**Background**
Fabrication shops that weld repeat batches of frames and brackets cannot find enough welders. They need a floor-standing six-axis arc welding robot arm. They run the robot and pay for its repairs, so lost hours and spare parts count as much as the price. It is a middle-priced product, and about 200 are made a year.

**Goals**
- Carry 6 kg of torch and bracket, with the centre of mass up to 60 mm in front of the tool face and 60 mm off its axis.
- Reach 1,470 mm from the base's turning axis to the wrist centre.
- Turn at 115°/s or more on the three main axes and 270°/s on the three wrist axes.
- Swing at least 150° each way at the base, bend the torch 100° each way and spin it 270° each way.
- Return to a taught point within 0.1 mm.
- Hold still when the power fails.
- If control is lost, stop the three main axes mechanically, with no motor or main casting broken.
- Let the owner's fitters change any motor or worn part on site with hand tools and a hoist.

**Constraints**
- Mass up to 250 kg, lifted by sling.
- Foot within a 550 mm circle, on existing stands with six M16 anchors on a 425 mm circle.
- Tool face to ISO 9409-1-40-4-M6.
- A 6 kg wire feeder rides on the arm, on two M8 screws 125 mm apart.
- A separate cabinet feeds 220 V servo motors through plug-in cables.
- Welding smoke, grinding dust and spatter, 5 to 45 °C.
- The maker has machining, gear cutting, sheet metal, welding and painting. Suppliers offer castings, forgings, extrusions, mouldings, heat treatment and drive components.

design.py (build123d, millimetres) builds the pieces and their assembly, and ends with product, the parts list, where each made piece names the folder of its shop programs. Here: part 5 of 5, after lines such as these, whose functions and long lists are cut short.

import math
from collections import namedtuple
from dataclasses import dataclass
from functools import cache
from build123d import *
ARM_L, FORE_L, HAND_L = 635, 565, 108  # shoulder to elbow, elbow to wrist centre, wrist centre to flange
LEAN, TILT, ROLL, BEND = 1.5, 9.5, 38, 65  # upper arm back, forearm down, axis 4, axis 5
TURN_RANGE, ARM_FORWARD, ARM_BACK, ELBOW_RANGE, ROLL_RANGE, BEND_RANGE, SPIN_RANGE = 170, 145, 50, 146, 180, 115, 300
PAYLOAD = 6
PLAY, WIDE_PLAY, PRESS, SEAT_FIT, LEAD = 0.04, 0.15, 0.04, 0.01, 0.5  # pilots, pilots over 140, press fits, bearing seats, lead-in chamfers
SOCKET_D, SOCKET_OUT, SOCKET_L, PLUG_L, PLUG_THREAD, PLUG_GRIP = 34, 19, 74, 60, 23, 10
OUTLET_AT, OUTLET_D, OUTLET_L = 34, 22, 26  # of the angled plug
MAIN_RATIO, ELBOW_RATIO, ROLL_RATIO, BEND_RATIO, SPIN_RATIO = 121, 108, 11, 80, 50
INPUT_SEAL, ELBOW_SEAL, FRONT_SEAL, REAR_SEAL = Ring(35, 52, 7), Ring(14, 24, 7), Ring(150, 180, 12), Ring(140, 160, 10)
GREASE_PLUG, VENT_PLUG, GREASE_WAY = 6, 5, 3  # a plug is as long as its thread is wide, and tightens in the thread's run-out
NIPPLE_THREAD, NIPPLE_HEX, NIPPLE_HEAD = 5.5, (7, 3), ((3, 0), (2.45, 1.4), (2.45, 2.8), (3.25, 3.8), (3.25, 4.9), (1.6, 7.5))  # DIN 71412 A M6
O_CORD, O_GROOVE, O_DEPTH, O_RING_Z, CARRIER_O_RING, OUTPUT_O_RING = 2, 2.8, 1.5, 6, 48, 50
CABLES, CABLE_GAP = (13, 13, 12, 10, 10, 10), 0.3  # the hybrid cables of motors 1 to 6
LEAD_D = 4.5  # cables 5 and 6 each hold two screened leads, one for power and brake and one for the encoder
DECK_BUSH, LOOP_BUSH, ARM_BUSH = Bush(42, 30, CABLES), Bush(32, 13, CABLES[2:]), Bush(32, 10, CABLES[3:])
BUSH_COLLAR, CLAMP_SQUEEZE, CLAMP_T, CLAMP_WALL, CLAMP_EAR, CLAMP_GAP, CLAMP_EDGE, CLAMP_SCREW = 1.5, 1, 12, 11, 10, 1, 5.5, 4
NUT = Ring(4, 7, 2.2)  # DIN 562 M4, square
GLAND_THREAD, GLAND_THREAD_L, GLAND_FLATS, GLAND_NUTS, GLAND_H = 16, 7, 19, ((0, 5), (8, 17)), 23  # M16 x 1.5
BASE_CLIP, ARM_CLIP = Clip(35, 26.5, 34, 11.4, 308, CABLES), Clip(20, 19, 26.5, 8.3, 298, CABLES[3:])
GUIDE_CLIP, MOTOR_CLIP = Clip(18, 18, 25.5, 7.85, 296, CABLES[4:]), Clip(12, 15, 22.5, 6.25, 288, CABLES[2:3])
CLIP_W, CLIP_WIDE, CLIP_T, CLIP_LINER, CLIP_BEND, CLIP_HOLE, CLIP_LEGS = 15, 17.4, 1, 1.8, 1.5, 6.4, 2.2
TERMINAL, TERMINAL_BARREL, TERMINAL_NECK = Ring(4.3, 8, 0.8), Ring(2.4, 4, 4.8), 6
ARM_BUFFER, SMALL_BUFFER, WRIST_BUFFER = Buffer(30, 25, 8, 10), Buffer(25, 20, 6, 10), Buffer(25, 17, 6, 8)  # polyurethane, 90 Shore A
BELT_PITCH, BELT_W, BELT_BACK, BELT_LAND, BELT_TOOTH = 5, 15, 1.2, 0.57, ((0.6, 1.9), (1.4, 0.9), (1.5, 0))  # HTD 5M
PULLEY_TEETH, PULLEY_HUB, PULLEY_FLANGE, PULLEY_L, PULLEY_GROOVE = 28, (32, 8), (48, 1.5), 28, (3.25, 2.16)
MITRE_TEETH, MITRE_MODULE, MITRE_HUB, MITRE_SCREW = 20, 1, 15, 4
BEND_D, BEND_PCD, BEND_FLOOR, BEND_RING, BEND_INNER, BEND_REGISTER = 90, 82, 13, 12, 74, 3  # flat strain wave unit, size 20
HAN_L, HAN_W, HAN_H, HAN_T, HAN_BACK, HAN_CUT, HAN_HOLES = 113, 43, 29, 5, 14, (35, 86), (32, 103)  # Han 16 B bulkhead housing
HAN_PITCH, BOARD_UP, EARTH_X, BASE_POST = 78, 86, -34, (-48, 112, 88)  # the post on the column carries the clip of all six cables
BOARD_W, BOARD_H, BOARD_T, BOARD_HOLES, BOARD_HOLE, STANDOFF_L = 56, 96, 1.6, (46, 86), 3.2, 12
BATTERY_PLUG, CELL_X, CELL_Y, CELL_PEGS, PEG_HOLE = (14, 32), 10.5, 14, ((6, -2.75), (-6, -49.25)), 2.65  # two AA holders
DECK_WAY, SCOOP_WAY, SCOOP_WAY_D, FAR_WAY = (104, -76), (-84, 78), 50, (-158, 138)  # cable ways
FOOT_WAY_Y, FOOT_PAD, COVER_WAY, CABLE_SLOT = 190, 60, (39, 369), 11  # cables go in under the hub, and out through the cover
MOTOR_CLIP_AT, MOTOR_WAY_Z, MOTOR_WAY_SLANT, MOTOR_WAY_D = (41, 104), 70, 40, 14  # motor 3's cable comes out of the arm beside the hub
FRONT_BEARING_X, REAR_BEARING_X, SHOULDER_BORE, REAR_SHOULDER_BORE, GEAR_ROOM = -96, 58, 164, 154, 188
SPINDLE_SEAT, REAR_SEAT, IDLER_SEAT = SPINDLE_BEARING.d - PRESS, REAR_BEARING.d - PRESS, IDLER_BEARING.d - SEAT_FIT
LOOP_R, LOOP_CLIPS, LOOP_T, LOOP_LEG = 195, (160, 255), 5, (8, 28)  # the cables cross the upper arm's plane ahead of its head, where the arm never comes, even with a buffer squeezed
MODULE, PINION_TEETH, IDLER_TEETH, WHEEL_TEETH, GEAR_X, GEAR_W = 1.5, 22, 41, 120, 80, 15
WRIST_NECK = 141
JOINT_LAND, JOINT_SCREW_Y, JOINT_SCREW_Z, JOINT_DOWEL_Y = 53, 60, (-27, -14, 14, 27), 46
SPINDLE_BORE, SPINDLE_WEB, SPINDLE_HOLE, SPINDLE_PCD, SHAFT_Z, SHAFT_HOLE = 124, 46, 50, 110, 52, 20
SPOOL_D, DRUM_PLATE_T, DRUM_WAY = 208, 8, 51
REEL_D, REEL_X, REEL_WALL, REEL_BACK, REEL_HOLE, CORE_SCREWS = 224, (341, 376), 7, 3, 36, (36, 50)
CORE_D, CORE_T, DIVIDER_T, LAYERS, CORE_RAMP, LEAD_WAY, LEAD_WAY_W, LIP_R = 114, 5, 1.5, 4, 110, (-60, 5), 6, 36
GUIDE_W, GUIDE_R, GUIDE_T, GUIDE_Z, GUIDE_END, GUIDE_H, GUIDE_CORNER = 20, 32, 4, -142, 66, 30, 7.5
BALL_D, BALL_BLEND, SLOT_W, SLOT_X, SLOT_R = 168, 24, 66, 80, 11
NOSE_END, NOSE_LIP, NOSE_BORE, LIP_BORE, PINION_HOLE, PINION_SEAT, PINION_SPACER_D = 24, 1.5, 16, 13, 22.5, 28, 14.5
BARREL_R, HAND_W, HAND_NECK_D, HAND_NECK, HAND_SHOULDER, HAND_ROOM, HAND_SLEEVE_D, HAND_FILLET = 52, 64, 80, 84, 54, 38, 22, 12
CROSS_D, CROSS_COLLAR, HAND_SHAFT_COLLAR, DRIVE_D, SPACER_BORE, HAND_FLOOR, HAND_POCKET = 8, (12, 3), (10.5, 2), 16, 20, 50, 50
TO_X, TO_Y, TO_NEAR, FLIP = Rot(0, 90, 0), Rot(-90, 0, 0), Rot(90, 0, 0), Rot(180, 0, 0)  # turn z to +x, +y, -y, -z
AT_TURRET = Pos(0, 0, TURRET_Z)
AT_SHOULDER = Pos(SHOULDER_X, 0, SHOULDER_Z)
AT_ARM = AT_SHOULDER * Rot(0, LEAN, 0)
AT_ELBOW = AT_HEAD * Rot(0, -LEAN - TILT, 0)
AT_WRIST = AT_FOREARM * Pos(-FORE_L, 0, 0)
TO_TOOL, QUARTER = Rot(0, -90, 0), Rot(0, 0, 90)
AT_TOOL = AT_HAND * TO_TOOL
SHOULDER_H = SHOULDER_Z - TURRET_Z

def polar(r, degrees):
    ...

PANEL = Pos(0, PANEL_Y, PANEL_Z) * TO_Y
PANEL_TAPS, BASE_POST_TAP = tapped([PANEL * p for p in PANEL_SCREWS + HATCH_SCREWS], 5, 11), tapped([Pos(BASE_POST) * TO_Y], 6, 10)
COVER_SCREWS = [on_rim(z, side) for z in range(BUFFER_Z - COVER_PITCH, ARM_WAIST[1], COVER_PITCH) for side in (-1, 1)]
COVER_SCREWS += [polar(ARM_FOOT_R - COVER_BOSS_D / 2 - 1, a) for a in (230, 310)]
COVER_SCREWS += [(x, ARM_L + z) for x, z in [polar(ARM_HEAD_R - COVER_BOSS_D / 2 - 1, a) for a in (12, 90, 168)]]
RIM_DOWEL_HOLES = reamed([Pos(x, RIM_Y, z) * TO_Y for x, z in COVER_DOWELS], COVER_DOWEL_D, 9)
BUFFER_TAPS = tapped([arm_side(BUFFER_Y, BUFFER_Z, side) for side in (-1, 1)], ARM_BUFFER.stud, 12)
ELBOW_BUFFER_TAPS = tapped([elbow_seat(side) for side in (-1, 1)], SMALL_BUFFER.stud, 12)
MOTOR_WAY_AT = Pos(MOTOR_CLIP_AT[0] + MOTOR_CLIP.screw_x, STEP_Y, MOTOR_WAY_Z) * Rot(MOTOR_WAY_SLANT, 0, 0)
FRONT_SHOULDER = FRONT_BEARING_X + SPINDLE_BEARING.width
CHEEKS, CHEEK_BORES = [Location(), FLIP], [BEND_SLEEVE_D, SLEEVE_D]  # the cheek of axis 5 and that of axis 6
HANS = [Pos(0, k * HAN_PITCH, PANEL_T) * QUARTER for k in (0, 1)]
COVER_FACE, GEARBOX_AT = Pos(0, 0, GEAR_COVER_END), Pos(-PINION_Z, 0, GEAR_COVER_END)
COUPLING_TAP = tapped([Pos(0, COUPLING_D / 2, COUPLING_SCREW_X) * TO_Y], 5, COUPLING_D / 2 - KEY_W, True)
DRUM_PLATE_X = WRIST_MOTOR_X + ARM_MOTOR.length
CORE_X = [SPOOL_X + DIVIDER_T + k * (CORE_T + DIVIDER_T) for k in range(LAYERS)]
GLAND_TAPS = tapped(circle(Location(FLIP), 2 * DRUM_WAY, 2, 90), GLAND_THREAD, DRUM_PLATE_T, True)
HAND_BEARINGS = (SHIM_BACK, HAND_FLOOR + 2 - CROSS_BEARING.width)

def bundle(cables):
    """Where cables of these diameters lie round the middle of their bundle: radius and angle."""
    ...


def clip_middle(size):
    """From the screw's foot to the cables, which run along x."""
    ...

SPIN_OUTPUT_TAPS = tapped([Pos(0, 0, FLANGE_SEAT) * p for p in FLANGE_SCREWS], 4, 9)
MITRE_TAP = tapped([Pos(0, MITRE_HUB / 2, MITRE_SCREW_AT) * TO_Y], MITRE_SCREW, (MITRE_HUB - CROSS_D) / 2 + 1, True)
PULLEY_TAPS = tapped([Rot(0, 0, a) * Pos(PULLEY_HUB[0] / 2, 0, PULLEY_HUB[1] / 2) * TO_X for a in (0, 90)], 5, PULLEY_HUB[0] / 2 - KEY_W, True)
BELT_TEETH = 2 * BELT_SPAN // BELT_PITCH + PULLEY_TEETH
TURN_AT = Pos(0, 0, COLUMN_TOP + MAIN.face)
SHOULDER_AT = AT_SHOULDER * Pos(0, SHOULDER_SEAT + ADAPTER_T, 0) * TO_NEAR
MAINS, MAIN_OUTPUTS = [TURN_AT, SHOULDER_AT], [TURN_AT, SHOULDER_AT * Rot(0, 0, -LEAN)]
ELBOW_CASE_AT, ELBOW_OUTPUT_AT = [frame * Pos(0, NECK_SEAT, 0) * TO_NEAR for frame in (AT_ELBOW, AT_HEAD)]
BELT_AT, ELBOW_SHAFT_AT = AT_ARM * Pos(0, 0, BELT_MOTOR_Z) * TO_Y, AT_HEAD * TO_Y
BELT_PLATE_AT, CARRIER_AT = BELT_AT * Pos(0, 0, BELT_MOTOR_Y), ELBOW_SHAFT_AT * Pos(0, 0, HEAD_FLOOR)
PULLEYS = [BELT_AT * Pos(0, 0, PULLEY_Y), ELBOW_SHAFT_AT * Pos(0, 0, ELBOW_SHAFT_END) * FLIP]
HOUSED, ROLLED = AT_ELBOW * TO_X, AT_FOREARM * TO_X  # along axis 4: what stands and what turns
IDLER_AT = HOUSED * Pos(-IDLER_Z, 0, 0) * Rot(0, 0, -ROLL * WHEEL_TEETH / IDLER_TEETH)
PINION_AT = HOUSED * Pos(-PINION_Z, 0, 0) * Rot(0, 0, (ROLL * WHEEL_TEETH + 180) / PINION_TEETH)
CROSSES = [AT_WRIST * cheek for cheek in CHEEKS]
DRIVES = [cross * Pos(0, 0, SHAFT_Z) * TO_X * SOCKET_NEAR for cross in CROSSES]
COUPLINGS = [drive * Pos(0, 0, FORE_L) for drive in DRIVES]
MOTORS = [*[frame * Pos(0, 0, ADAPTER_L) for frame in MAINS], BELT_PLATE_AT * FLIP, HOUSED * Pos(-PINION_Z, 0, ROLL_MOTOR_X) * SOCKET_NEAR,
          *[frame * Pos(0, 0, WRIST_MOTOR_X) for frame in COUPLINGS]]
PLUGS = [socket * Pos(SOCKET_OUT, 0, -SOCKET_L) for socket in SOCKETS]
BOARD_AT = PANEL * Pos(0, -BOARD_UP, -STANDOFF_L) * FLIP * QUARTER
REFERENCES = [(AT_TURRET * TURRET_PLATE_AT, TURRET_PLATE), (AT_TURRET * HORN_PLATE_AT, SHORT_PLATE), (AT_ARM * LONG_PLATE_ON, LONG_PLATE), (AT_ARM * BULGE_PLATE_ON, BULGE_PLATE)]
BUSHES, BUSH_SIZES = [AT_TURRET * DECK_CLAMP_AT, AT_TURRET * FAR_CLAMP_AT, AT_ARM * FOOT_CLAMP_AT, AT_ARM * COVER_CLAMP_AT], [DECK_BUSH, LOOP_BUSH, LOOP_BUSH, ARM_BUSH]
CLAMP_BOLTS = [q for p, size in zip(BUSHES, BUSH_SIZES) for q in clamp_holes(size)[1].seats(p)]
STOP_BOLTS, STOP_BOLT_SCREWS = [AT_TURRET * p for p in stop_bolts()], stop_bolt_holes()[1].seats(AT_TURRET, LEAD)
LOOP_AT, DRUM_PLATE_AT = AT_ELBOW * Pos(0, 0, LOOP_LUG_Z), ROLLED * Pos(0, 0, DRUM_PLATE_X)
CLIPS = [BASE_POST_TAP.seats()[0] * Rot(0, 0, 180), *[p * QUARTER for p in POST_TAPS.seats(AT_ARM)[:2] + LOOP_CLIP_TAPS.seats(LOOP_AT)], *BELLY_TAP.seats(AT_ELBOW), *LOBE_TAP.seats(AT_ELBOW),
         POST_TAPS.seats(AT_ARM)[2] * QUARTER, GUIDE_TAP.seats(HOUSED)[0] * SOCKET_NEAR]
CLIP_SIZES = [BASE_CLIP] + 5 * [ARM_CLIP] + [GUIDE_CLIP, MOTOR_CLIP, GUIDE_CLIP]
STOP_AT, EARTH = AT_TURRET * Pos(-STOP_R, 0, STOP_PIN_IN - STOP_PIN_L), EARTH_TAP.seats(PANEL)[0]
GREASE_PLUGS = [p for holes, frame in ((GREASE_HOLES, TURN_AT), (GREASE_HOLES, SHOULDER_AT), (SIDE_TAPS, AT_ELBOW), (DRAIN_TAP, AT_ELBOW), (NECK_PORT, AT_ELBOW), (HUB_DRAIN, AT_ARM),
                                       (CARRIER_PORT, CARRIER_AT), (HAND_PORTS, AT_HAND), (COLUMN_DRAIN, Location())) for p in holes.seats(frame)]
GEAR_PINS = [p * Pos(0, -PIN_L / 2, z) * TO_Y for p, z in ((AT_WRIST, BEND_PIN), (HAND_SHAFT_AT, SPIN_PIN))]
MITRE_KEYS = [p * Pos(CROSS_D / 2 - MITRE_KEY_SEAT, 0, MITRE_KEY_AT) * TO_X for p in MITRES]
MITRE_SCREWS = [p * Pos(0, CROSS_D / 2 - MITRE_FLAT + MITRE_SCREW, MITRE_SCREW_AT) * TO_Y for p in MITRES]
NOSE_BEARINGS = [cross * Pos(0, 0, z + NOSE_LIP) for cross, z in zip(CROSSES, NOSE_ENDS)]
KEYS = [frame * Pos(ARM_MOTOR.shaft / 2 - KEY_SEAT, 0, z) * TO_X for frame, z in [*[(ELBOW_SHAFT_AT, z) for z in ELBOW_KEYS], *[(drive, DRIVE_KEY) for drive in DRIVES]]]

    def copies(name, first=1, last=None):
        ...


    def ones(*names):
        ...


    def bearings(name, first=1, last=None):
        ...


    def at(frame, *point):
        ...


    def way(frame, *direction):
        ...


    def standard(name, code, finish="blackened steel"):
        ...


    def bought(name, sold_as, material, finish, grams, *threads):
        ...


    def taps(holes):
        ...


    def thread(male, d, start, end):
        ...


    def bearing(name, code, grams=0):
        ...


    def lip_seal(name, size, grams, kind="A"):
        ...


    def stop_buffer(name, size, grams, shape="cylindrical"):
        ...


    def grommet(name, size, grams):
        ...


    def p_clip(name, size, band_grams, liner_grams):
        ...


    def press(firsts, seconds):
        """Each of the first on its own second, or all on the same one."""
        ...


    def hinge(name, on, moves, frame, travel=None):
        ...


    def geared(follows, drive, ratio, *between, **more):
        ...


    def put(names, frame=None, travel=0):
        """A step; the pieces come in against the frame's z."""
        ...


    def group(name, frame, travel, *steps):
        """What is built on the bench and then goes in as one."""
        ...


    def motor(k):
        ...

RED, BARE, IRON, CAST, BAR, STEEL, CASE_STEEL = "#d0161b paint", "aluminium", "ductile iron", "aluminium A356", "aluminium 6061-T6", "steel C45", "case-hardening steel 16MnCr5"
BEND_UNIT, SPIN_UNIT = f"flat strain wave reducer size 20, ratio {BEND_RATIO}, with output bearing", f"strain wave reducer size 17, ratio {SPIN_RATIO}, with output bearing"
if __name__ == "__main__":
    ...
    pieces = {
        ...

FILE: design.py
        **bought("Spin reducer output", SPIN_UNIT, "steel", "bright steel", 260, taps(SPIN_OUTPUT_TAPS)), **bought("Spin wave generator", SPIN_UNIT, "steel", "bright steel", 60),
        **bought("Mitre gear", f"mitre gear module {MITRE_MODULE}, {MITRE_TEETH} teeth, bore {CROSS_D} with keyway and tap, case-hardened and lapped", CASE_STEEL, "blackened steel", 15, taps(MITRE_TAP)),
        **bought("Timing pulley", f"timing pulley HTD 5M, {PULLEY_TEETH} teeth, {BELT_W} mm belt, bore 14, keyway", "aluminium 6061", BARE, 85, taps(PULLEY_TAPS)),
        "Timing belt": {"bought": f"timing belt HTD 5M, {BELT_W} wide, endless, {BELT_TEETH * BELT_PITCH} long, {BELT_TEETH} teeth", "material": "rubber", "finish": "black rubber",
                        "grams": 54, "flexible": True},
        **bearing("Spindle bearing", "angular contact ball bearing 71828, 140 x 175 x 18", 800), **bearing("Hand bearing", "thin section ball bearing 6806-2RS, 30 x 42 x 7", 26),
        **bearing("Rear bearing", "angular contact ball bearing 71826, 130 x 165 x 18", 750), **bearing("Shaft bearing", "sealed ball bearing 6802-2RS, 15 x 24 x 5", 7),
        **bearing("Elbow bearing", "sealed ball bearing 6202-2RS, 15 x 35 x 11", 45), **bearing("Idler bearing", "BEARING 6900"), **bearing("Pinion bearing", "BEARING 6901"),
        **bearing("Cross bearing", "BEARING 688"), **bearing("Nose bearing", "BEARING 6800"),
        **lip_seal("Input seal", INPUT_SEAL, 18), **lip_seal("Elbow seal", ELBOW_SEAL, 5), **lip_seal("Front seal", FRONT_SEAL, 150, "AS with dust lip"), **lip_seal("Rear seal", REAR_SEAL, 70),
        **standard("Main O-ring", "ORING 153x2", "black rubber"), **standard("Elbow O-ring", "ORING 110x2", "black rubber"),
        **standard("Carrier O-ring", f"ORING {CARRIER_O_RING}x2", "black rubber"), **standard("Output O-ring", f"ORING {OUTPUT_O_RING}x2", "black rubber"),
        **stop_buffer("Arm buffer", ARM_BUFFER, 35), **stop_buffer("Small buffer", SMALL_BUFFER, 20), **stop_buffer("Wrist buffer", WRIST_BUFFER, 16, "domed"),
        **bought("Circlip", "bore circlip DIN 472 35 x 1.5, groove 37 x 1.6", "spring steel", "blackened spring steel", 3.4),
        **bought("Grease nipple", "grease nipple M6, DIN 71412 A, straight, brass", "brass", "brass", 3.1, thread(True, GREASE_PLUG, [0, 0, 0], [0, 0, -NIPPLE_THREAD])),
        **bought("Key", "parallel key DIN6885 A 5 x 5 x 16, steel C45", STEEL, "bright steel", 2.9), **bought("Shim", "shim ring 8 x 10 x 0.5", "spring steel", "bright steel", 0.11),
        **bought("Spindle shim", "shim ring 130 x 140 x 0.5", "spring steel", "bright steel", 8),
        **bought("Spacer shim", "shim ring 20 x 23.8 x 0.5", "spring steel", "bright steel", 0.5), **bought("Mitre key", "parallel key DIN6885 A 2 x 2 x 8, steel C45", STEEL, "bright steel", 0.24),
        **bought("Gear pin", "slotted spring pin ISO 8752 3 x 18, heavy duty, 6.32 kN", "spring steel", "blackened spring steel", 0.6),
        **bought("Stop bush jacket", "polyurethane bush 19.5 x 28 x 25, 90 Shore A", "polyurethane rubber", "black rubber", 9),
        **bought("Standoff", "brass board pillar M3 x 12, tapped through", "brass", "brass", 2, thread(False, 3, [0, 0, 0], [0, 0, STANDOFF_L])),
        **bought("Flange dowel", "diamond locating pin 4 x 12, shank u6, head 3.96, hardened and ground", "steel", "bright steel", 1),
        **bought("Plate dowel", "diamond locating pin 5 x 16, shank u6, head 4.96, hardened and ground", "steel", "bright steel", 2),
        **{k: v for name in ("Wrist diamond pin", "Cover diamond pin")
           for k, v in bought(name, "diamond locating pin 6 x 16, shank u6, head 5.96, hardened and ground", "steel", "bright steel", 3).items()},
        **grommet("Deck bush", DECK_BUSH, 42), **grommet("Turret bush", LOOP_BUSH, 16), **grommet("Arm bush", ARM_BUSH, 17),
        **bought("Cable gland", "cable gland M16 x 1.5 with strain relief, for cables of 5 to 10 mm", "PA6", "black plastic", 6, thread(True, GLAND_THREAD, [0, 0, 0], [0, 0, -GLAND_THREAD_L])),
        **bought("Clamp nut", "square nut DIN 562 M4", "steel", "zinc steel", 0.65, thread(False, CLAMP_SCREW, [0, 0, 0], [0, 0, NUT.width])),
        **p_clip("Base clip", BASE_CLIP, 19.8, 4.7), **p_clip("Arm clip", ARM_CLIP, 13.4, 2.8), **p_clip("Motor clip", MOTOR_CLIP, 10.1, 1.8), **p_clip("Guide clip", GUIDE_CLIP, 12.6, 2.5),
        **bought("Earth terminal", "crimp ring terminal M4, bare, 1.5-2.5 mm2", "copper, tinned", "tin", 0.7),
        **bought("Toothed lock washer", "serrated lock washer DIN 6798 A 4.3, 8 x 0.5", "spring steel", "zinc steel", 0.12),
        **standard("Earth screw", "ISO4762 M4x6", "zinc steel"), **standard("Adapter screw", "ISO4762 M8x70", RED),
        **standard("Washer", "ISO7089 M6", "zinc steel"), **standard("Clip washer", "ISO7089 M6", "zinc steel"), **standard("Head washer", "ISO7089 M8", "zinc steel"),
        **standard("Hub washer", "ISO7089 M12", "zinc steel"), **standard("Wrist screw", "ISO4762 M5x25", "zinc steel"),
    }
    for name, code in {
        "Clip screw, thread lock": "ISO4762 M6x12", "Panel screw": "ISO4762 M5x12", "Socket screw": "ISO4762 M4x10", "Board screw": "ISO4762 M3x8", "Stop screw, thread lock": "ISO4026 M6x16",
        "Input gear screw, thread lock": "ISO4762 M6x25", "Output screw": "ISO4762 M12x40", "Grease plug, thread lock": "ISO4026 M6x6", "Main motor screw": "ISO4762 M8x25", "Reference plate screw, thread lock": "ISO7380 M4x10",
        "Arm cover screw": "ISO4762 M6x20", "Belt plate screw": "ISO4762 M6x20", "Belt motor screw": "ISO4762 M6x18", "Pulley set screw, thread lock": "ISO4026 M5x6", "Carrier screw": "ISO4762 M5x20",
        "Elbow gear screw, thread lock": "ISO4762 M4x16", "Neck screw": "ISO4762 M5x30", "Plate screw": "ISO4762 M5x16", "Idler screw, thread lock": "ISO10642 M5x16",
        "Gearbox screw": "ISO4762 M4x16", "Roll motor screw": "ISO4762 M6x60", "Bracket screw": "ISO4762 M4x12", "Saddle screw": "ISO4762 M5x35", "Core screw, thread lock": "ISO4762 M5x35",
        "Spindle dowel": "ISO2338 6x45", "Spindle screw": "ISO4762 M6x55", "Wrist motor screw": "ISO4762 M6x20", "Coupling set screw, thread lock": "ISO4026 M5x6", "Drum plate screw, thread lock": "ISO7380 M4x10",
        "Wrist dowel": "ISO2338 6x16", "Bend case screw": "ISO4762 M4x45", "Short cap screw": "ISO4762 M4x16",
        "Bend reducer screw": "ISO4762 M4x20", "Spin reducer screw": "ISO4762 M4x16", "Flange screw": "ISO4762 M4x12",
        "Stop pin": "ISO2338 20x80", "Cover dowel": "ISO2338 6x16", "Head screw": "ISO4762 M8x30", "Jack screw, thread lock": "ISO4026 M6x25", "Vent plug, thread lock": "ISO4026 M5x5",
        "Mitre set screw, thread lock": "ISO4026 M4x4", "Pinion screw, thread lock": "ISO10642 M5x16", "Stop set screw, thread lock": "ISO4026 M6x12",
        "Clamp bolt, thread lock": "ISO4762 M4x25", "Clamp screw": "ISO4762 M4x20", "Loop bracket screw, thread lock": "ISO4762 M6x20",
    }.items():
        pieces.update(standard(name, code))

    def mitre(k):
        return [f"{name}-{k}" for name in ("Mitre key", "Mitre gear", "Mitre set screw, thread lock", "Shim")]

    def drive_train(k):
        """Motor 5 or 6 with all that turns with it, up to its mitre gear."""
        names = ("Coupling", "Coupling set screw, thread lock", "Drive shaft", "Pinion bearing inner", "Shaft bearing inner", "Pinion spacer")
        return motor(k + 4)[2:] + [f"{name}-{k}" for name in names] + [f"Key-{k + 2}"] + mitre(k)

    def cross_train(k):
        return [("Bend shaft-1", "Cross shaft-1")[k - 1], f"Shim-{k + 6}", f"Nose bearing inner-{k}", f"Cross bearing inner-{k}"] + mitre(k + 2)

    def clipped(k):
        """A clip with its washer and its screw."""
        name, n = (("Base clip", 1), *[("Arm clip", n) for n in range(1, 6)], ("Guide clip", 1), ("Motor clip", 1), ("Guide clip", 2))[k - 1]
        return [f"{name} band-{n}", f"{name} liner-{n}", f"Clip washer-{k}", f"Clip screw, thread lock-{k}"]

    def clamped(k):
        """A bush, the halves of its clamp, and their bolts, nuts and screws."""
        bush, halves = ("Deck bush-1", "Turret bush-1", "Turret bush-2", "Arm bush-1")[k - 1], copies("Deck clamp", 1, 2) + copies("Cable clamp", 1, 6)
        return [bush, *halves[2 * k - 2:2 * k]] + [c for name in ("Clamp bolt, thread lock", "Clamp nut", "Clamp screw") for c in copies(name, 2 * k - 1, 2 * k)]

    bodies = {
        "base": ["Base-1"],
        "turret": ones("Turret", "Stop pin", "Stop bush jacket", "Stop screw, thread lock", "Turret reference plate", "Short reference plate")
        + clamped(1) + clamped(2) + copies("Stop bolt", 1, 2) + copies("Stop set screw, thread lock", 1, 2)
        + motor(1)[:2] + motor(2)[:2] + copies("Adapter screw", 1, 24) + copies("Grease plug, thread lock", 1, 4)
        + [c for name in ("Main reducer case", "Main O-ring", "Motor adapter", "Input seal", "Motor plug") for c in copies(name, 1, 2)]
        + copies("Main motor screw", 1, 8) + copies("Reference plate screw, thread lock", 1, 4),
        "upper arm": ones("Upper arm", "Arm cover", "Long reference plate", "Belt motor plate", "Timing belt", "Bearing carrier", "Circlip", "Elbow seal", "Elbow reducer output")
        + ones("Carrier O-ring", "Cover dowel", "Cover diamond pin", "Bulge reference plate", "Angled motor plug") + [c for k in (2, 3, 8) for c in clipped(k)] + clamped(3) + clamped(4)
        + ["Main reducer output-2", "Output O-ring-2"] + motor(3)[:2] + copies("Output screw", 9, 16) + copies("Hub washer", 9, 16) + copies("Reference plate screw, thread lock", 5, 8)
        + copies("Arm cover screw", 1, len(COVER_SCREWS)) + copies("Head screw", 1, 8) + copies("Head washer", 1, 8) + copies("Grease plug, thread lock", 11, 12)
        + [c for name in ("Arm buffer", "Small buffer", "Elbow bearing outer") for c in copies(name, 1, 2)]
        + [c for name in ("Washer", "Belt plate screw", "Belt motor screw", "Carrier screw") for c in copies(name, 1, 4)],
        "elbow": ones("Elbow housing", "Elbow reducer case", "Elbow O-ring", "Front seal", "Rear seal", "Gear cover", "Plate dowel", "Idler pin", "Gearbox case", "Gearbox housing",
                      "Drum bracket", "Cable drum", "Loop bracket", "Arm motor plug", "Spindle bearing outer", "Rear bearing outer", "Idler spacer", "Idler screw, thread lock",
                      "Jack screw, thread lock") + motor(4)[:2] + copies("Neck screw", 1, 12) + copies("Plate screw", 1, 10) + [c for k in (4, 5, 6, 7, 9) for c in clipped(k)] + copies("Grease plug, thread lock", 5, 10)
        + [c for name in ("Idler bearing inner", "Saddle screw", "Loop bracket screw, thread lock") for c in copies(name, 1, 2)]
        + [c for name in ("Gearbox screw", "Roll motor screw", "Bracket screw") for c in copies(name, 1, 4)],
        "forearm": ones("Forearm", "Roll gear", "Front ring", "Spindle dowel", "Motor plate", "Drum plate", "Wrist fork", "Wrist dowel", "Wrist diamond pin", "Bend reducer case", "Hand bearing inner")
        + ones("Seal sleeve", "Spindle bearing inner", "Rear bearing inner", "Spindle shim", "Drum cover") + motor(5)[:2] + motor(6)[:2] + ["Plate dowel-2"] + copies("Arm motor plug", 2, 3)
        + copies("Plate screw", 11, 16) + ones("Bend sleeve", "Bevel sleeve") + copies("Spindle screw", 1, 6) + copies("Bend case screw", 1, 5) + copies("Short cap screw", 1, 12)
        + [c for name in ("Pinion bearing outer", "Shaft bearing outer", "Nose bearing outer", "Cross bearing outer") for c in copies(name, 1, 2)]
        + [c for name in ("Bearing spacer", "Spacer shim", "Cheek cap", "Vent plug, thread lock", "Grease nipple", "Wrist buffer") for c in copies(name, 1, 2)]
        + copies("Cable gland", 1, 2) + [c for name in ("Drum core", "Drum divider", "Core screw, thread lock") for c in copies(name, 1, 4)]
        + [c for name in ("Wrist motor screw", "Drum plate screw, thread lock", "Wrist screw") for c in copies(name, 1, 8)],
        "hand": ones("Hand", "Hand sleeve", "Bend reducer output", "Hand bearing outer", "Spin reducer case") + copies("Bend reducer screw", 1, 8) + copies("Spin reducer screw", 1, 6)
        + copies("Cross bearing outer", 3, 4) + copies("Grease plug, thread lock", 13, 14),
        "flange": ones("Tool flange", "Spin reducer output", "Flange dowel") + copies("Flange screw", 1, 8),
        **{f"rotor {k}": [motor(k)[2], f"Main reducer input gear-{k}", f"Input gear screw, thread lock-{k}"] for k in (1, 2)},
        "rotor 3": [motor(3)[2], "Timing pulley-1"] + copies("Pulley set screw, thread lock", 1, 2),
        "elbow shaft": ones("Elbow shaft", "Elbow reducer input gear", "Elbow gear screw, thread lock") + ["Timing pulley-2"] + copies("Pulley set screw, thread lock", 3, 4) + copies("Key", 1, 2)
        + copies("Elbow bearing inner", 1, 2),
        "idler": ["Idler gear-1"] + copies("Idler bearing outer", 1, 2),
        "pinion": ones("Roll pinion", "Gearbox output", "Pinion washer", "Pinion screw, thread lock"),
        "rotor 4": [motor(4)[2], "Gearbox input-1"],
        "rotor 5": drive_train(1),
        "rotor 6": drive_train(2),
        "cross shaft 5": cross_train(1) + ["Bend wave generator-1", "Gear pin-1"],
        "cross shaft 6": cross_train(2) + mitre(5),
        "hand shaft": ones("Hand shaft", "Spin wave generator") + mitre(6) + ["Gear pin-2"] + copies("Cross bearing inner", 3, 4),
    }

    joins = (  # bearing rings, keys, dowels and seals drawn at the size of their seats are tight by their tolerance class
        press(copies("Input seal", 1, 2), copies("Motor adapter", 1, 2)) + press(["Elbow seal-1"], ["Bearing carrier-1"]) + press(ones("Stop pin", "Stop bush jacket"), ones("Turret", "Stop pin"))
        + press(copies("Elbow bearing inner", 1, 2) + copies("Key", 1, 2), ["Elbow shaft-1"]) + [["Circlip-1", "Bearing carrier-1", "snap"]]
        + press(ones("Spindle bearing outer", "Rear bearing outer", "Front seal", "Plate dowel"), ["Elbow housing-1"]) + press(["Rear seal-1"], ["Gear cover-1"])
        + press(copies("Idler bearing inner", 1, 2), ["Idler pin-1"]) + press(copies("Idler bearing outer", 1, 2), ["Idler gear-1"])
        + press(ones("Seal sleeve", "Spindle bearing inner", "Rear bearing inner", "Spindle dowel"), ["Forearm-1"]) + press(["Plate dowel-2"], ["Front ring-1"])
        + press(ones("Wrist dowel", "Wrist diamond pin") + copies("Pinion bearing outer", 1, 2) + copies("Shaft bearing outer", 1, 2), ["Wrist fork-1"])
        + press(copies("Pinion bearing inner", 1, 2) + copies("Shaft bearing inner", 1, 2) + copies("Key", 3, 4), 3 * copies("Drive shaft", 1, 2))
        + press(2 * copies("Gear pin", 1, 2), ones("Bend wave generator", "Spin wave generator", "Bend shaft", "Hand shaft"))
        + press(copies("Mitre key", 1, 6), copies("Drive shaft", 1, 2) + ones("Bend shaft", "Cross shaft", "Cross shaft", "Hand shaft"))
        + press(ones("Cover dowel", "Cover diamond pin"), ["Upper arm-1"]) + press(["Flange dowel-1"], ["Tool flange-1"])
        + press(copies("Nose bearing inner", 1, 2) + copies("Cross bearing inner", 1, 4), 2 * ones("Bend shaft", "Cross shaft") + 2 * ["Hand shaft-1"])
        + press(["Hand bearing inner-1"], ["Bevel sleeve-1"]) + press(ones("Hand bearing outer", "Hand sleeve"), ["Hand-1"])
        + [[clamped(k)[0], half, "clamp"] for k in (1, 2, 3, 4) for half in clamped(k)[1:3]]
    )

    ELBOW_POSE = 90 + TILT + LEAN  # from the arm stretched out
    joints = [
        hinge("axis 1", "base", "turret", TURN_AT, [-TURN_RANGE, TURN_RANGE]),
        hinge("axis 2", "turret", "upper arm", SHOULDER_AT * FLIP, [-ARM_FORWARD - LEAN, ARM_BACK - LEAN]),
        hinge("axis 3", "upper arm", "elbow", ELBOW_CASE_AT * FLIP, [ELBOW_POSE - ELBOW_RANGE, ELBOW_POSE + ELBOW_RANGE]),
        hinge("axis 4", "elbow", "forearm", HOUSED, [-ROLL_RANGE - ROLL, ROLL_RANGE - ROLL]),
        hinge("axis 5", "forearm", "hand", AT_WRIST, [-BEND_RANGE - BEND, BEND_RANGE - BEND]),
        hinge("axis 6", "hand", "flange", AT_TOOL * Pos(0, 0, HAND_NECK), [-SPIN_RANGE, SPIN_RANGE]),
        *[hinge(f"rotor {k + 1}", on, f"rotor {k + 1}", MOTORS[k]) for k, on in enumerate(("turret", "turret", "upper arm", "elbow", "forearm", "forearm"))],
        hinge("elbow shaft", "upper arm", "elbow shaft", CARRIER_AT * FLIP),
        hinge("idler", "elbow", "idler", IDLER_AT * Pos(0, 0, GEAR_X)),
        hinge("pinion", "elbow", "pinion", PINION_AT * COVER_FACE),
        *[hinge(f"cross shaft {k}", "forearm", f"cross shaft {k}", frame) for k, frame in zip((5, 6), NOSE_BEARINGS)],
        hinge("hand shaft", "hand", "hand shaft", AT_TOOL * Pos(0, 0, HAND_BEARINGS[0])),
    ]

    couples = [
        geared("rotor 1", "axis 1", -MAIN_RATIO, "Main reducer input gear-1", "Main reducer output-1", unit=True),
        geared("rotor 2", "axis 2", -MAIN_RATIO, "Main reducer input gear-2", "Main reducer output-2", unit=True),
        geared("elbow shaft", "axis 3", ELBOW_RATIO, "Elbow reducer input gear-1", "Elbow reducer case-1", unit=True),
        {"follows": "rotor 3", "drive": "elbow shaft", "between": ["Timing pulley-1", "Timing pulley-2"], "belt": "Timing belt-1"},
        geared("idler", "axis 4", -WHEEL_TEETH / IDLER_TEETH, "Idler gear-1", "Roll gear-1"),
        geared("pinion", "idler", -IDLER_TEETH / PINION_TEETH, "Roll pinion-1", "Idler gear-1"),
        geared("rotor 4", "pinion", ROLL_RATIO, "Gearbox input-1", "Gearbox output-1", unit=True),
        geared("cross shaft 5", "axis 5", -BEND_RATIO, "Bend wave generator-1", "Bend reducer output-1", unit=True),
        geared("rotor 5", "cross shaft 5", -1, "Mitre gear-1", "Mitre gear-3"),
        geared("hand shaft", "axis 6", -SPIN_RATIO, "Spin wave generator-1", "Spin reducer output-1", unit=True),
        geared("cross shaft 6", "hand shaft", -1, "Mitre gear-5", "Mitre gear-6"),  # it also turns one to one with axis 5, which motor 6 makes up for
        geared("rotor 6", "cross shaft 6", -1, "Mitre gear-2", "Mitre gear-4"),
    ]

    # ------------------------------------------------------------ order of assembly
    def main_drive(k):
        """The motor of axis 1 or 2 with its input gear, its screws and the grease plugs."""
        frame = MAINS[k - 1]
        return [*group(f"motor {k}", frame, 200, put(motor(k)), put(f"Main reducer input gear-{k}", frame * FLIP, 50), put(f"Input gear screw, thread lock-{k}", frame * FLIP, 50)),
                put(copies("Main motor screw", 4 * k - 3, 4 * k), frame, 300), put(copies("Grease plug, thread lock", 2 * k - 1, 2 * k), frame, 20)]

    def clip(k):
        frame, (band, liner, washer, clip_screw) = CLIPS[k - 1], clipped(k)
        return [put([band, liner], frame, 10), put(washer, frame * (TO_X if k < len(CLIPS) else TO_TOOL), 16), put(clip_screw, frame, 25)]

    def clamp(k):
        bush, front, back, *screws = clamped(k)
        frame, across = BUSHES[k - 1], CLAMP_BOLTS[2 * k - 1]
        return [*group(f"cable clamp {k}", frame, 35, put(bush), put(front, across, 25), put(back, across * FLIP, 25), put(screws[2:4], frame, 12), put(screws[:2], across, 26)),
                put(screws[4:], frame, 25)]

    def plugs(first, last=None):
        return [put(f"Grease plug, thread lock-{k}", GREASE_PLUGS[k - 1], 12) for k in range(first, (last or first) + 1)]

    def main_reducer(k):
        frame = MAINS[k - 1]
        return [put([f"Main reducer case-{k}", f"Main reducer output-{k}"]), put(f"Main O-ring-{k}", frame, 20),
                *group(f"adapter {k}", frame, 30, put(f"Motor adapter-{k}"), put(f"Input seal-{k}", frame, 25))]

    def reference(k, name):
        return [put(name, REFERENCES[k][0], 10), put(copies("Reference plate screw, thread lock", 2 * k + 1, 2 * k + 2), REFERENCES[k][0], 15)]

    def pulley_on(k):
        return [put(f"Timing pulley-{k}", BELT_AT, 35), *[put(f"Pulley set screw, thread lock-{2 * k - 1 + n}", p, 15) for n, p in enumerate(PULLEY_TAPS.seats(PULLEYS[k - 1]))]]

    def pinned(k, frame):
        return [put(("Bend wave generator-1", "Spin wave generator-1")[k - 1], frame, 30), put(f"Gear pin-{k}", GEAR_PINS[k - 1], 20)]

    def keyed(k, frame, shim):
        """A mitre gear on the shim that sets it."""
        key, gear, set_screw, _ = mitre(k)
        return [put(f"Shim-{shim}", frame, 30), put(key, MITRE_KEYS[k - 1], 5), put(gear, frame, 30), put(set_screw, MITRE_SCREWS[k - 1], 6)]

    def cheek(k):
        out, back, inner_end = CROSSES[k - 1], CROSSES[k - 1] * FLIP, (pinned(1, AT_WRIST * FLIP), keyed(5, AT_WRIST, 5))[k - 1]
        return [*group(f"sleeve {k}", out, 90, put(("Bend sleeve-1", "Bevel sleeve-1")[k - 1]),
                       *group(f"cross shaft {k}", out, 80, put(cross_train(k)[0]), put(bearings("Nose bearing", k), back, 30), keyed(k + 2, out, k + 6), put(f"Shim-{k + 2}", out, 10),
                              put(bearings("Cross bearing", k), out, 10)), inner_end),
                *([put(copies("Bend case screw", 1, 5), out, 55)] if k == 1 else []), put(f"Cheek cap-{k}", out, 25), put(copies("Short cap screw", 6 * k - 5, 6 * k), out, 30),
                put([f"Vent plug, thread lock-{k}", f"Grease nipple-{k}"], out, 12)]

    def shaft(k):
        frame = DRIVES[k - 1]
        return group(f"drive shaft {k}", frame, 150, put(f"Drive shaft-{k}"), put(bearings("Shaft bearing", k), frame * FLIP, 140), put(f"Spacer shim-{k}", frame * FLIP, 135),
                     put(f"Bearing spacer-{k}", frame * FLIP, 135), put(bearings("Pinion bearing", k), frame * FLIP, 30), put(f"Pinion spacer-{k}", frame * FLIP, 25), keyed(k, frame * FLIP, k))

    def coupled(k):
        """On the end of a drive shaft, while that stands free behind the roll gear."""
        return [put(f"Key-{k + 2}", KEYS[k + 1], 10), put(f"Coupling-{k}", ROLLED, 30), put(f"Coupling set screw, thread lock-{k}", COUPLING_TAP.seats(COUPLINGS[k - 1])[0], 10)]

    FAR, NEAR, FRONT = SHOULDER_AT * FLIP, SHOULDER_AT, HOUSED * FLIP
    wrist = group(
        "wrist", FRONT, 600, put("Wrist fork-1"), put(ones("Wrist dowel", "Wrist diamond pin"), HOUSED, 15), put(copies("Wrist buffer", 1, 2), FRONT, 12),
        group("hand", FRONT, 150, put("Hand-1"), plugs(13, 14), put(bearings("Hand bearing"), CROSSES[1], 12),
              put(ones("Bend reducer case", "Bend reducer output"), AT_WRIST, 25), put(copies("Bend reducer screw", 1, 8), AT_WRIST, 30),
              group("hand sleeve", AT_TOOL, 85, put("Hand sleeve-1"),
                    group("hand shaft", AT_TOOL, 50, put("Hand shaft-1"), put(bearings("Cross bearing", 4), AT_TOOL * FLIP, 50), pinned(2, AT_TOOL)),
                    put(bearings("Cross bearing", 3), AT_TOOL * FLIP, 25), keyed(6, AT_TOOL * FLIP, 6)),
              put(ones("Spin reducer case", "Spin reducer output"), AT_TOOL, 35), put(copies("Spin reducer screw", 1, 6), AT_TOOL, 25),
              group("tool flange", AT_TOOL, 12, put("Tool flange-1"), put("Flange dowel-1", AT_TOOL * FLIP, 12)), put(copies("Flange screw", 1, 8), AT_TOOL, 20)),
        cheek(1), cheek(2), shaft(1), shaft(2))

    forearm = group(  # a tube backs the front bearing's inner ring while the spindle goes in, and a flat ring presses both rings of the rear one home
        "forearm", NEAR, 120, put("Elbow housing-1"), put(bearings("Spindle bearing"), FRONT, 40), put("Front seal-1", FRONT, 20),
        group("idler", HOUSED, 45, put("Idler gear-1"), put(bearings("Idler bearing", 1), HOUSED, 20), put(bearings("Idler bearing", 2), HOUSED, 20), put("Idler pin-1", FRONT, 35)),
        put("Idler screw, thread lock-1", FRONT, 20), put("Idler spacer-1", HOUSED, 20),
        group("spindle", FRONT, 200, put("Forearm-1"), put("Seal sleeve-1", HOUSED, 200)), put(bearings("Rear bearing"), HOUSED, 45),
        put(ones("Spindle dowel", "Plate dowel"), HOUSED, 50), put("Spindle shim-1", HOUSED, 30), put("Roll gear-1", HOUSED, 45),
        group("gear cover", HOUSED, 25, put("Gear cover-1"), put("Rear seal-1", HOUSED, 12)), put(copies("Plate screw", 1, 10), HOUSED, 30),
        group("gearbox", HOUSED, 35, put(ones("Gearbox case", "Gearbox output", "Gearbox input")), put("Roll pinion-1", FRONT, 20), put("Pinion washer-1", FRONT, 10),
              put("Pinion screw, thread lock-1", FRONT, 20)), put("Jack screw, thread lock-1", HOUSED * TO_X, 30),
        put(copies("Gearbox screw", 1, 4), HOUSED, 40), put("Gearbox housing-1", HOUSED, 45), put(motor(4), HOUSED, 40), put(copies("Roll motor screw", 1, 4), HOUSED, 240),
        wrist, *[{"put": copies("Wrist screw", 1, 8)[k::2], "path": [list(Vector(way(HOUSED)) * 30), list(Vector(way(ROLLED, 0, side, 0)) * 60)]} for k, side in enumerate((-1, 1))],
        coupled(1), coupled(2), group("front ring", HOUSED, 220, put("Front ring-1"), put("Plate dowel-2", HOUSED, 25)), put(copies("Spindle screw", 1, 6), HOUSED, 110), put("Motor plate-1", HOUSED, 20),
        put(copies("Plate screw", 11, 16), HOUSED, 25), put(motor(5), HOUSED, 40), put(motor(6), HOUSED, 40), put(copies("Wrist motor screw", 1, 8), HOUSED, 200), plugs(5, 10), clip(6), clip(7),
        group("loop bracket", AT_ELBOW, 30, put("Loop bracket-1"), clip(4), clip(5)), put(copies("Loop bracket screw, thread lock", 1, 2), AT_ELBOW, 30),
        group("drum plate", HOUSED, 30, put("Drum plate-1"), put(copies("Cable gland", 1, 2), FRONT, 12)), put(copies("Drum plate screw, thread lock", 1, 8), HOUSED, 20),
        [put(f"{name}-{k + 1}", HOUSED, 10) for k in range(LAYERS) for name in ("Drum divider", "Drum core")], put("Drum cover-1", HOUSED, 10), put(copies("Core screw, thread lock", 1, 4), HOUSED, 40),
        group("cable drum", HOUSED, 55, put("Cable drum-1"), put("Drum bracket-1", HOUSED * TO_X, 15), put(copies("Saddle screw", 1, 2), HOUSED * TO_X, 40)),
        put(copies("Bracket screw", 1, 4), HOUSED, 65), clip(9),
        group("reducer 3", FAR, 70, put(ones("Elbow reducer case", "Elbow reducer output")), put("Elbow O-ring-1", NEAR, 15)), put(copies("Neck screw", 1, 12), FAR, 70))
    order = [
        put("Base-1"), put("Output O-ring-1", TURN_AT, 10), *plugs(15), *clip(1),
        *group("reducer 1", TURN_AT, 60, *main_reducer(1)), put(copies("Hub washer", 1, 8), FLIP, 10), put(copies("Output screw", 1, 8), FLIP, 50),
        *group("turret", TURN_AT, 90, put("Turret-1"), put("Stop pin-1", FLIP, 40), put("Stop bush jacket-1", FLIP, 30), put("Stop screw, thread lock-1", TO_TOOL, 25),
               clamp(1), clamp(2), put(copies("Stop bolt", 1, 2), FAR, 50), [put(f"Stop set screw, thread lock-{k + 1}", p, 15) for k, p in enumerate(STOP_BOLT_SCREWS)]),
        put(copies("Adapter screw", 1, 12), TURN_AT, 80), *main_drive(1),
        *group("reducer 2", FAR, 130, *main_reducer(2)), put(copies("Adapter screw", 13, 24), NEAR, 80), *main_drive(2),
        *reference(0, "Turret reference plate-1"), *reference(1, "Short reference plate-1"),
        *group("upper arm", FAR, 110, put("Upper arm-1"), put("Output O-ring-2", NEAR, 10), *[put(f"Arm buffer-{k + 1}", p, 15) for k, p in enumerate(BUFFER_TAPS.seats(AT_ARM))],
               *[put(f"Small buffer-{k + 1}", p, 15) for k, p in enumerate(ELBOW_BUFFER_TAPS.seats(AT_ARM))], reference(2, "Long reference plate-1"), reference(3, "Bulge reference plate-1"),
               clamp(3), put(ones("Cover dowel", "Cover diamond pin"), FAR, 12), plugs(11), clip(2), clip(3), clip(8)),
        put(copies("Hub washer", 9, 16), FAR, 10), put(copies("Output screw", 9, 16), FAR, 50), put("Belt motor plate-1", FAR, 60), put(copies("Washer", 1, 4), FAR, 10),
        put(copies("Belt plate screw", 1, 4), FAR, 30),
        *group("motor 3", NEAR, 80, put(motor(3)), pulley_on(1), put("Angled motor plug-1", FAR, PLUG_GRIP + 2)), put(copies("Belt motor screw", 1, 4), NEAR, 200),
        *forearm, put(copies("Head washer", 1, 8), FAR, 10), put(copies("Head screw", 1, 8), FAR, 40),
        *group("carrier", FAR, 130, put("Bearing carrier-1"), put("Elbow seal-1", NEAR, 15), put("Carrier O-ring-1", NEAR, 10), plugs(12),
               group("elbow shaft", FAR, 75, put("Elbow shaft-1"), put(bearings("Elbow bearing", 1), NEAR, 50), put(bearings("Elbow bearing", 2), FAR, 50)),
               put("Circlip-1", FAR, 10), put(copies("Key", 1, 2), KEYS[0], 10), put("Elbow reducer input gear-1", NEAR, 30), put("Elbow gear screw, thread lock-1", NEAR, 35), pulley_on(2)),
        put(copies("Carrier screw", 1, 4), FAR, 30), {"put": ["Timing belt-1"], "in_place": "wound"},  # with motor 3 slid toward the elbow, the belt drops over both flanges
        *[put(name, p * FLIP, PLUG_GRIP + 2) for name, p in zip(copies("Motor plug", 1, 2) + copies("Arm motor plug", 1, 3), PLUGS[:2] + PLUGS[3:])],
        put("Arm cover-1", FAR, 15), put(copies("Arm cover screw", 1, len(COVER_SCREWS)), FAR, 40), *clamp(4),
        *group("panel", PANEL, 50, put("Connector panel-1"), put(copies("Harness socket", 1, 2), PANEL, 20), put(copies("Socket screw", 1, 8), PANEL, 35),
               *[put(name, EARTH, 10) for name in ones("Earth terminal", "Toothed lock washer", "Earth screw")]),
        *group("hatch", PANEL, 50, put("Battery hatch-1"), put(copies("Standoff", 1, 4), BOARD_AT, 10), put(copies("Board screw", 1, 4), PANEL, 12), put("Battery board-1", BOARD_AT, 10),
               put(copies("Board screw", 5, 8), BOARD_AT, 12)),
        put(copies("Panel screw", 1, len(PANEL_TAPS.places)), PANEL, 20),
    ]

    # Supply, from the cabinet through the two harness sockets (the cabinet holds the drives with their overload trips, and the two-channel stop circuit,
    # which cuts them and drops the brakes):
    #   motors 1, 2     3 x 220 V from their drives; 8 and 11 A, 24 A at peak; cores of 1.5 mm2, two socket contacts a phase
    #   motor 3         3 x 220 V from its drive; 4.5 A, 13 A at peak; cores of 0.75 mm2
    #   motors 4 to 6   3 x 220 V from their drives, whose current is limited to 3.8, 1.7 and 1.8 A, the peak torques that their gearing bears; cores of 0.5 and 0.34 mm2
    #   brakes          24 V, 0.5 A each, from the drives' brake outputs
    #   encoders        5 V, 0.15 A each, with their data pair and the thermistor; 3.6 V, 0.3 mA from the battery board while the power is off
    # One hybrid cable carries these and an earth core to each motor: cables 1 to 3 from socket 1, cables 4 to 6 from socket 2.
    # Each cable is made and tested on the bench, with its plug and its crimped contacts. It is drawn in from the motor's end, its contacts are snapped into the
    # socket's insert, and the slit bushes, clamps and clips are closed round it. All are robot cables, for bending and for a twist of 180 degrees a metre.
    # Cables 7 and 8 bring the battery to both sockets; cable 9 earths the panel, and through its screws the base.
    # Through the drum of axis 4, cable 6 goes on as leads 10 and 11 and then as 15, and cable 5 as leads 12 and 13 and then as 14; the leads are not cut there.
    X, Y, Z, BACK_X, BACK_Y, DOWN = (1, 0, 0), (0, 1, 0), (0, 0, 1), (-1, 0, 0), (0, -1, 0), (0, 0, -1)

    def run(body, frame, *points):
        return [(body, Vector(at(frame, *point)), Vector(way(frame, *heading))) for point, heading in points]

    def round_z(r, angle, z, turn=1, rise=0):
        return (*polar(r, angle), z), (*polar(1, angle + 90 * turn), rise)

    def through(body, k, sense):
        """The middle of a bush, toward its head (1) or from it (-1), and the side on which cable 5 lies."""
        frame, bush = BUSHES[k - 1], BUSH_SIZES[k - 1]
        side = Vector(way(frame, *polar(1, 90 + sense * (bundle(bush.cables)[-2][1] - 90)), 0))
        return [(*point, side) for point in run(body, frame, *[((0, 0, z), (0, 0, sense)) for z in (-bush.length, CLAMP_T)[::sense]])]

    def in_clip(body, k, sense, *side):
        frame = CLIPS[k - 1] * clip_middle(CLIP_SIZES[k - 1])
        return [(*point, *side) for point in run(body, frame, *[((0, 0, sense * z), (0, 0, sense)) for z in (-CLIP_WIDE / 2, CLIP_WIDE / 2)])]

    def swung(side, before, after):
        """A vector square to a cable, carried through a bend without twist."""
        return (side - (before + after) * (side.dot(after) / (1 + before.dot(after)))).normalized()

    def arcs(route):
        """Adds points in each bend that lies on one body, so that the cable takes it in plain arcs."""
        out = route[:1]
        for before, after in zip(route, route[1:]):
            (body, start, leaving), (next_body, end, arriving) = before[:3], after[:3]
            chord, both = end - start, leaving + arriving
            if body == next_body and max(chord.get_angle(leaving), chord.get_angle(arriving)) > 16:
                reach = chord.dot(chord) / (chord.dot(both) + math.sqrt(chord.dot(both) ** 2 + (4 - both.dot(both)) * chord.dot(chord)))
                first, second = start + leaving * reach, end - arriving * reach
                out += arcs([before, (body, (first + second) / 2, (second - first).normalized()), after])[1:-1]
            out.append(after)
        return out

    def strands(*legs):
        """Lays the cables round the harness's middle line, with an even twist between the points that name cable 5's side. Each leg begins with the first cable that is still in it."""
        route = [(first, *point) for first, points in legs for point in arcs(points)]
        sides, along, last = [route[0][4]], [0], 0
        for k, (_, _, point, heading, *fixed) in enumerate(route[1:], 1):
            sides.append(swung(sides[-1], route[k - 1][3], heading))
            along.append(along[-1] + (point - route[k - 1][2]).length)
            if fixed:
                twist = math.degrees(math.atan2(sides[k].cross(fixed[0]).dot(heading), sides[k].dot(fixed[0])))
                for n in range(last + 1, k + 1):
                    sides[n] = sides[n].rotate(Axis((0, 0, 0), route[n][3]), twist * (along[n] - along[last]) / (along[k] - along[last]))
                last = k
        ways = [[] for _ in CABLES]
        for (first, body, point, heading, *_), side in zip(route, sides):
            places = bundle(CABLES[first - 1:])
            for points, (r, angle) in zip(ways[first - 1:], places):
                points.append((body, point + side.rotate(Axis((0, 0, 0), heading), angle - places[-2][1]) * r, heading))
        return ways

    def cable(route, d, finish="black rubber"):
        return {"d": d, "finish": finish, "through": [[body, [round(v, 2) for v in point], [round(v, 3) for v in heading]] for body, point, heading in arcs(route)]}

    def socket_back(k, along, heading, across=0):
        return run("base", PANEL * HANS[k], ((across, -along, -HAN_BACK), heading))

    def to_plug(k, body):
        return run(body, PLUGS[k], ((0, 0, -PLUG_L), Z))

    # Each of axes 1 to 4 has a free loop between two grips, long enough for its whole range; the loops lie in the two drums and on the far side
    WORLD = Location()
    service_loop = run("base", WORLD, round_z(140, 50, 165, -1), round_z(140, 28, 113, -1, -40), round_z(138, 50, 61))  # lets the wired panel come out and lie beside the base
    loop_1 = run("base", WORLD, round_z(155, 150, 48, 1, -0.2), round_z(160, 195, 34), round_z(160, 245, 34), round_z(158, 290, 44, 1, 0.3), round_z(136, 321, 125, 1, 5))
    over_deck = run("turret", AT_TURRET, ((50, -98, 120), (-1, -0.2, 0))) + [(*point, Vector(0, 0.5, -0.8)) for point in run("turret", AT_TURRET, ((-92, *SCOOP_WAY), (-1, 0.1, -0.1)))]
    in_turret = run("turret", AT_TURRET, ((FAR_WAY[0], -24, FAR_WAY[1] - 36), (0, 1, 0.6)))
    loop_2 = (run("turret", AT_SHOULDER, ((149, 241, -165), (0.1, 0.6, -0.7)), ((112, 279, -256), (-0.75, -0.05, -0.55)))
              + run("upper arm", AT_ARM, ((70, 265, -272), (-0.85, -0.4, 0)), ((26, 237, -254), (-0.55, -0.5, 0.55)), ((4, 210, -210), (-0.2, -0.4, 1))))
    past_motor = run("upper arm", AT_ARM, ((40, 209, 235), Z))  # outside the belt's loop, so that the belt can be changed
    to_cover = run("upper arm", AT_ARM, ((COVER_WAY[0], 200, COVER_WAY[1] - 42), Z))
    loop_3 = run("upper arm", AT_ARM, ((-18, 355, 361), (-0.85, 0.5, -0.1)), ((-140, 426, 391), (-0.65, 0.35, 0.65))) + run("elbow", AT_ELBOW, ((-LOOP_R - 45, 420, -73), (0.15, -0.5, 0.85)))
    to_belly = run("elbow", AT_ELBOW, ((18 - LOOP_R, 109, -42), (0.45, -0.1, -0.9)))
    to_guide = run("elbow", AT_ELBOW, ((200, 88, -162), (1, 0.4, -0.2)), ((306, 121, GUIDE_Z - GUIDE_R), X))
    harness = strands(
        (1, [(*service_loop[0], Vector(DOWN))] + service_loop[1:] + in_clip("base", 1, 1) + loop_1 + run("turret", AT_TURRET, ((*DECK_WAY, -60), Z)) + through("turret", 1, 1)),
        (2, over_deck), (3, in_turret + through("turret", 2, 1) + loop_2 + through("upper arm", 3, -1)),
        (4, in_clip("upper arm", 2, -1) + past_motor + in_clip("upper arm", 3, -1) + to_cover + through("upper arm", 4, 1) + loop_3
         + in_clip("elbow", 4, 1) + in_clip("elbow", 5, 1) + to_belly + in_clip("elbow", 6, 1)),
        (5, in_clip("elbow", 7, 1) + to_guide + in_clip("elbow", 9, 1, Vector(way(HOUSED)))))
    ends = [
        to_plug(0, "turret"),
        run("turret", AT_TURRET, ((-150, -76, 112), (-0.6, 0.25, 0.8)), ((-179, -60, 184), Z), ((-179, -112, SHOULDER_H), BACK_Y)) + to_plug(1, "turret"),
        run("upper arm", AT_ARM * MOTOR_WAY_AT, ((0, 0, -3 * MOTOR_WAY_D), Z), ((0, 0, 0), Z)) + in_clip("upper arm", 8, 1)
        + run("upper arm", AT_ARM, ((60, 110, 133), (0.4, 0.3, 1))) + run("upper arm", PLUGS[2], ((0, -OUTLET_L, -OUTLET_AT), Y)),
        run("elbow", AT_ELBOW, ((8, 20, -112), (0.1, -1, 0)), ((55, -70, -90), (1, -0.4, 0)), ((108, -76, -112), (1, 0.1, -0.9)), ((150, -70, -150), (1, 0.1, -0.6))) + to_plug(3, "elbow"),
        [], [],
    ]
    COIL_R, COIL_TURNS, LEAD_BEND, GLAND_X = (87, 67), 3, 18, DRUM_PLATE_X + GLAND_THREAD_L

    def coil(k):
        """The lead in one layer of the drum. It winds out to the wall at one end of axis 4, and down on its core at the other."""
        layer, gland, side = CORE_X[k] + CORE_T / 2, 90 + 180 * (k // 2), (k % 2 - 0.5) * LEAD_D
        body, jacket_end, heading = harness[5 - k // 2][-1]
        entry = [(body, jacket_end + Vector(way(HOUSED)) * side, heading)]
        entry += run("elbow", HOUSED, ((GUIDE_R - GUIDE_Z, GUIDE_R, layer - 14), (0, -1, 0.25)), ((-GUIDE_Z, 0, layer), BACK_X), ((REEL_D / 2, 7, layer), (-1, 0.7, 0)))
        step = gland + LEAD_WAY[0] + 360 * COIL_TURNS
        spiral = [round_z(COIL_R[0] + (COIL_R[1] - COIL_R[0]) * (a - 60) / (step - 180), a, layer) for a in range(60, step - 119, 30)]
        dive = run("forearm", ROLLED * Rot(0, 0, gland), round_z(CORE_D / 2 + 2, LEAD_WAY[0] - 60, layer), round_z(DRUM_WAY, LEAD_WAY[0], layer),
                   round_z(DRUM_WAY, -math.degrees(LEAD_BEND / DRUM_WAY), GLAND_X + LEAD_BEND + side), ((DRUM_WAY, side, GLAND_X), DOWN))
        return entry + run("forearm", ROLLED, *spiral) + dive

    def tail(k):
        """From its gland to motor 5 or 6, the cable has its jacket again."""
        gland = run("forearm", GLAND_TAPS.seats(DRUM_PLATE_AT)[k - 4], ((0, 0, -GLAND_THREAD_L), Z), ((0, 0, GLAND_H), Z))
        return gland + run("forearm", PLUGS[k], ((-8, 66, -PLUG_L), DOWN), ((-4, 33, -PLUG_L - 33), (0.12, -1, 0))) + to_plug(k, "forearm")

    cables = [cable(socket_back(k // 3, along, DOWN) + harness[k] + ends[k], CABLES[k]) for k, along in enumerate((10, -6, -22, -18, -3, 12))] + [
        cable(run("base", BOARD_AT, ((*BATTERY_PLUG, BOARD_T + 7), Z)) + run("base", WORLD, round_z(168, 112, 272, 1, -0.3), round_z(172, 132, 230, 1, -40), round_z(168, 114, 188, -1)) + socket_back(0, -34, Z, -8), 3),
        cable(socket_back(0, -34, DOWN, 8) + run("base", PANEL, ((-34, HAN_PITCH / 2, -36), Y)) + socket_back(1, -34, Z, -8), 3),
        cable(run("base", EARTH, ((TERMINAL_NECK + 1, 0, TERMINAL_BARREL.d / 2), X)) + run("base", PANEL, ((26, HAN_PITCH / 2 + 16, -28), (0.3, 1, 0))) + socket_back(1, 30, Z, -8), 2.4, "green plastic"),
        *[cable(coil(k), LEAD_D) for k in range(LAYERS)], *[cable(tail(k), CABLES[k]) for k in (4, 5)],
    ]

    def drive(axis, rated, peak, speed, **more):
        case, _, rotor = motor(axis)
        return {"joint": f"axis {axis}", "by": [case, rotor], "rated": rated, "peak": peak, "speed": speed, "brake": True, **more}

    def held_to(name, datums, *bores, size="H7", position=0.05):
        return {name: {"general": "ISO 2768-mK", **({"datums": datums} if datums else {}), "features": [{"at": point, "size": size, "position": position} for point in bores]}}

    tolerances = {
        **held_to("Upper arm", [], *[at(p, 0, 0, -4) for p in RIM_DOWEL_HOLES.places]),  # arm and cover are reamed in the set-up that cuts their joint face
        **held_to("Arm cover", [], *[at(p, 0, 0, 4) for p in RIM_DOWEL_HOLES.places]),
        **held_to("Elbow housing", [[FRONT_SHOULDER, 0, SHOULDER_BORE / 2 + 2], [FRONT_BEARING_X + 9, 0, SPINDLE_SEAT / 2]], [REAR_BEARING_X + 9, 0, REAR_SEAT / 2]),
        **held_to("Wrist fork", [[WRIST_NECK, JOINT_DOWEL_Y, 20]], *[at(cheek, x, 0, z) for cheek in CHEEKS for x, z in ((PINION_SEAT + 3, SHAFT_Z), (0, SLOT_W / 2 + 3))]),  # the mitre gears' axes meet
        **held_to("Hand", [[BEND_PCD / 2, 0, BEND_FLOOR]], [3 - HAND_FLOOR, 0, 0], [0, 0, 3 - HAND_W / 2], size="H6"),
        **held_to("Hand sleeve", [], [(HAND_SLEEVE_D + PRESS / 2) / 2, 0, HAND_FLOOR - 10], size="js6"),
    }

    product = {
        "name": "Six-axis arc welding robot arm",
        "yearly": 200,
        "pieces": pieces,
        "bodies": bodies,
        "joins": joins,
        "joints": joints,
        "couples": couples,
        "cables": cables,
        "order": order,
        # motor times ratio and efficiency, or what the gearing bears if that is less: the reducers of axes 2, 5 and 6, and the idler's bearings of axis 4
        "drives": [drive(1, 505, 1200, 148), drive(2, 600, 1500, 130), drive(3, 218, 600, 165), drive(4, 78, 110, 300), drive(5, 24, 51, 300),
                   drive(6, 16, 34, 400, **{"with": "axis 5"})],
        "tools": [{"on": "Tool flange-1", "at": at(AT_TOOL, 0, 0, HAND_L), "payload_kg": PAYLOAD}],
        "show": [
            {"move": {"axis 1": 70, "axis 2": -25, "axis 3": 10, "axis 4": -ROLL, "axis 5": -20}, "seconds": 1.5},
            {"move": {"axis 1": 40, "axis 2": -45, "axis 3": 25, "axis 4": -90, "axis 5": 10, "axis 6": -160}, "seconds": 1},
            {"move": {"axis 1": -40, "axis 4": 30, "axis 6": 160}, "seconds": 2, "steady": True},
            {"move": {"axis 1": -20, "axis 2": 20, "axis 3": 30, "axis 4": 60, "axis 5": -120}, "seconds": 1.2},
            {"move": {f"axis {k}": 0 for k in range(1, 7)}, "seconds": 1.2},
        ],
        "tolerances": tolerances,
        "stands": False,
        "mounted": ["Base-1"],
        "spec": {"grams": 200000, "volts": 220},
    }
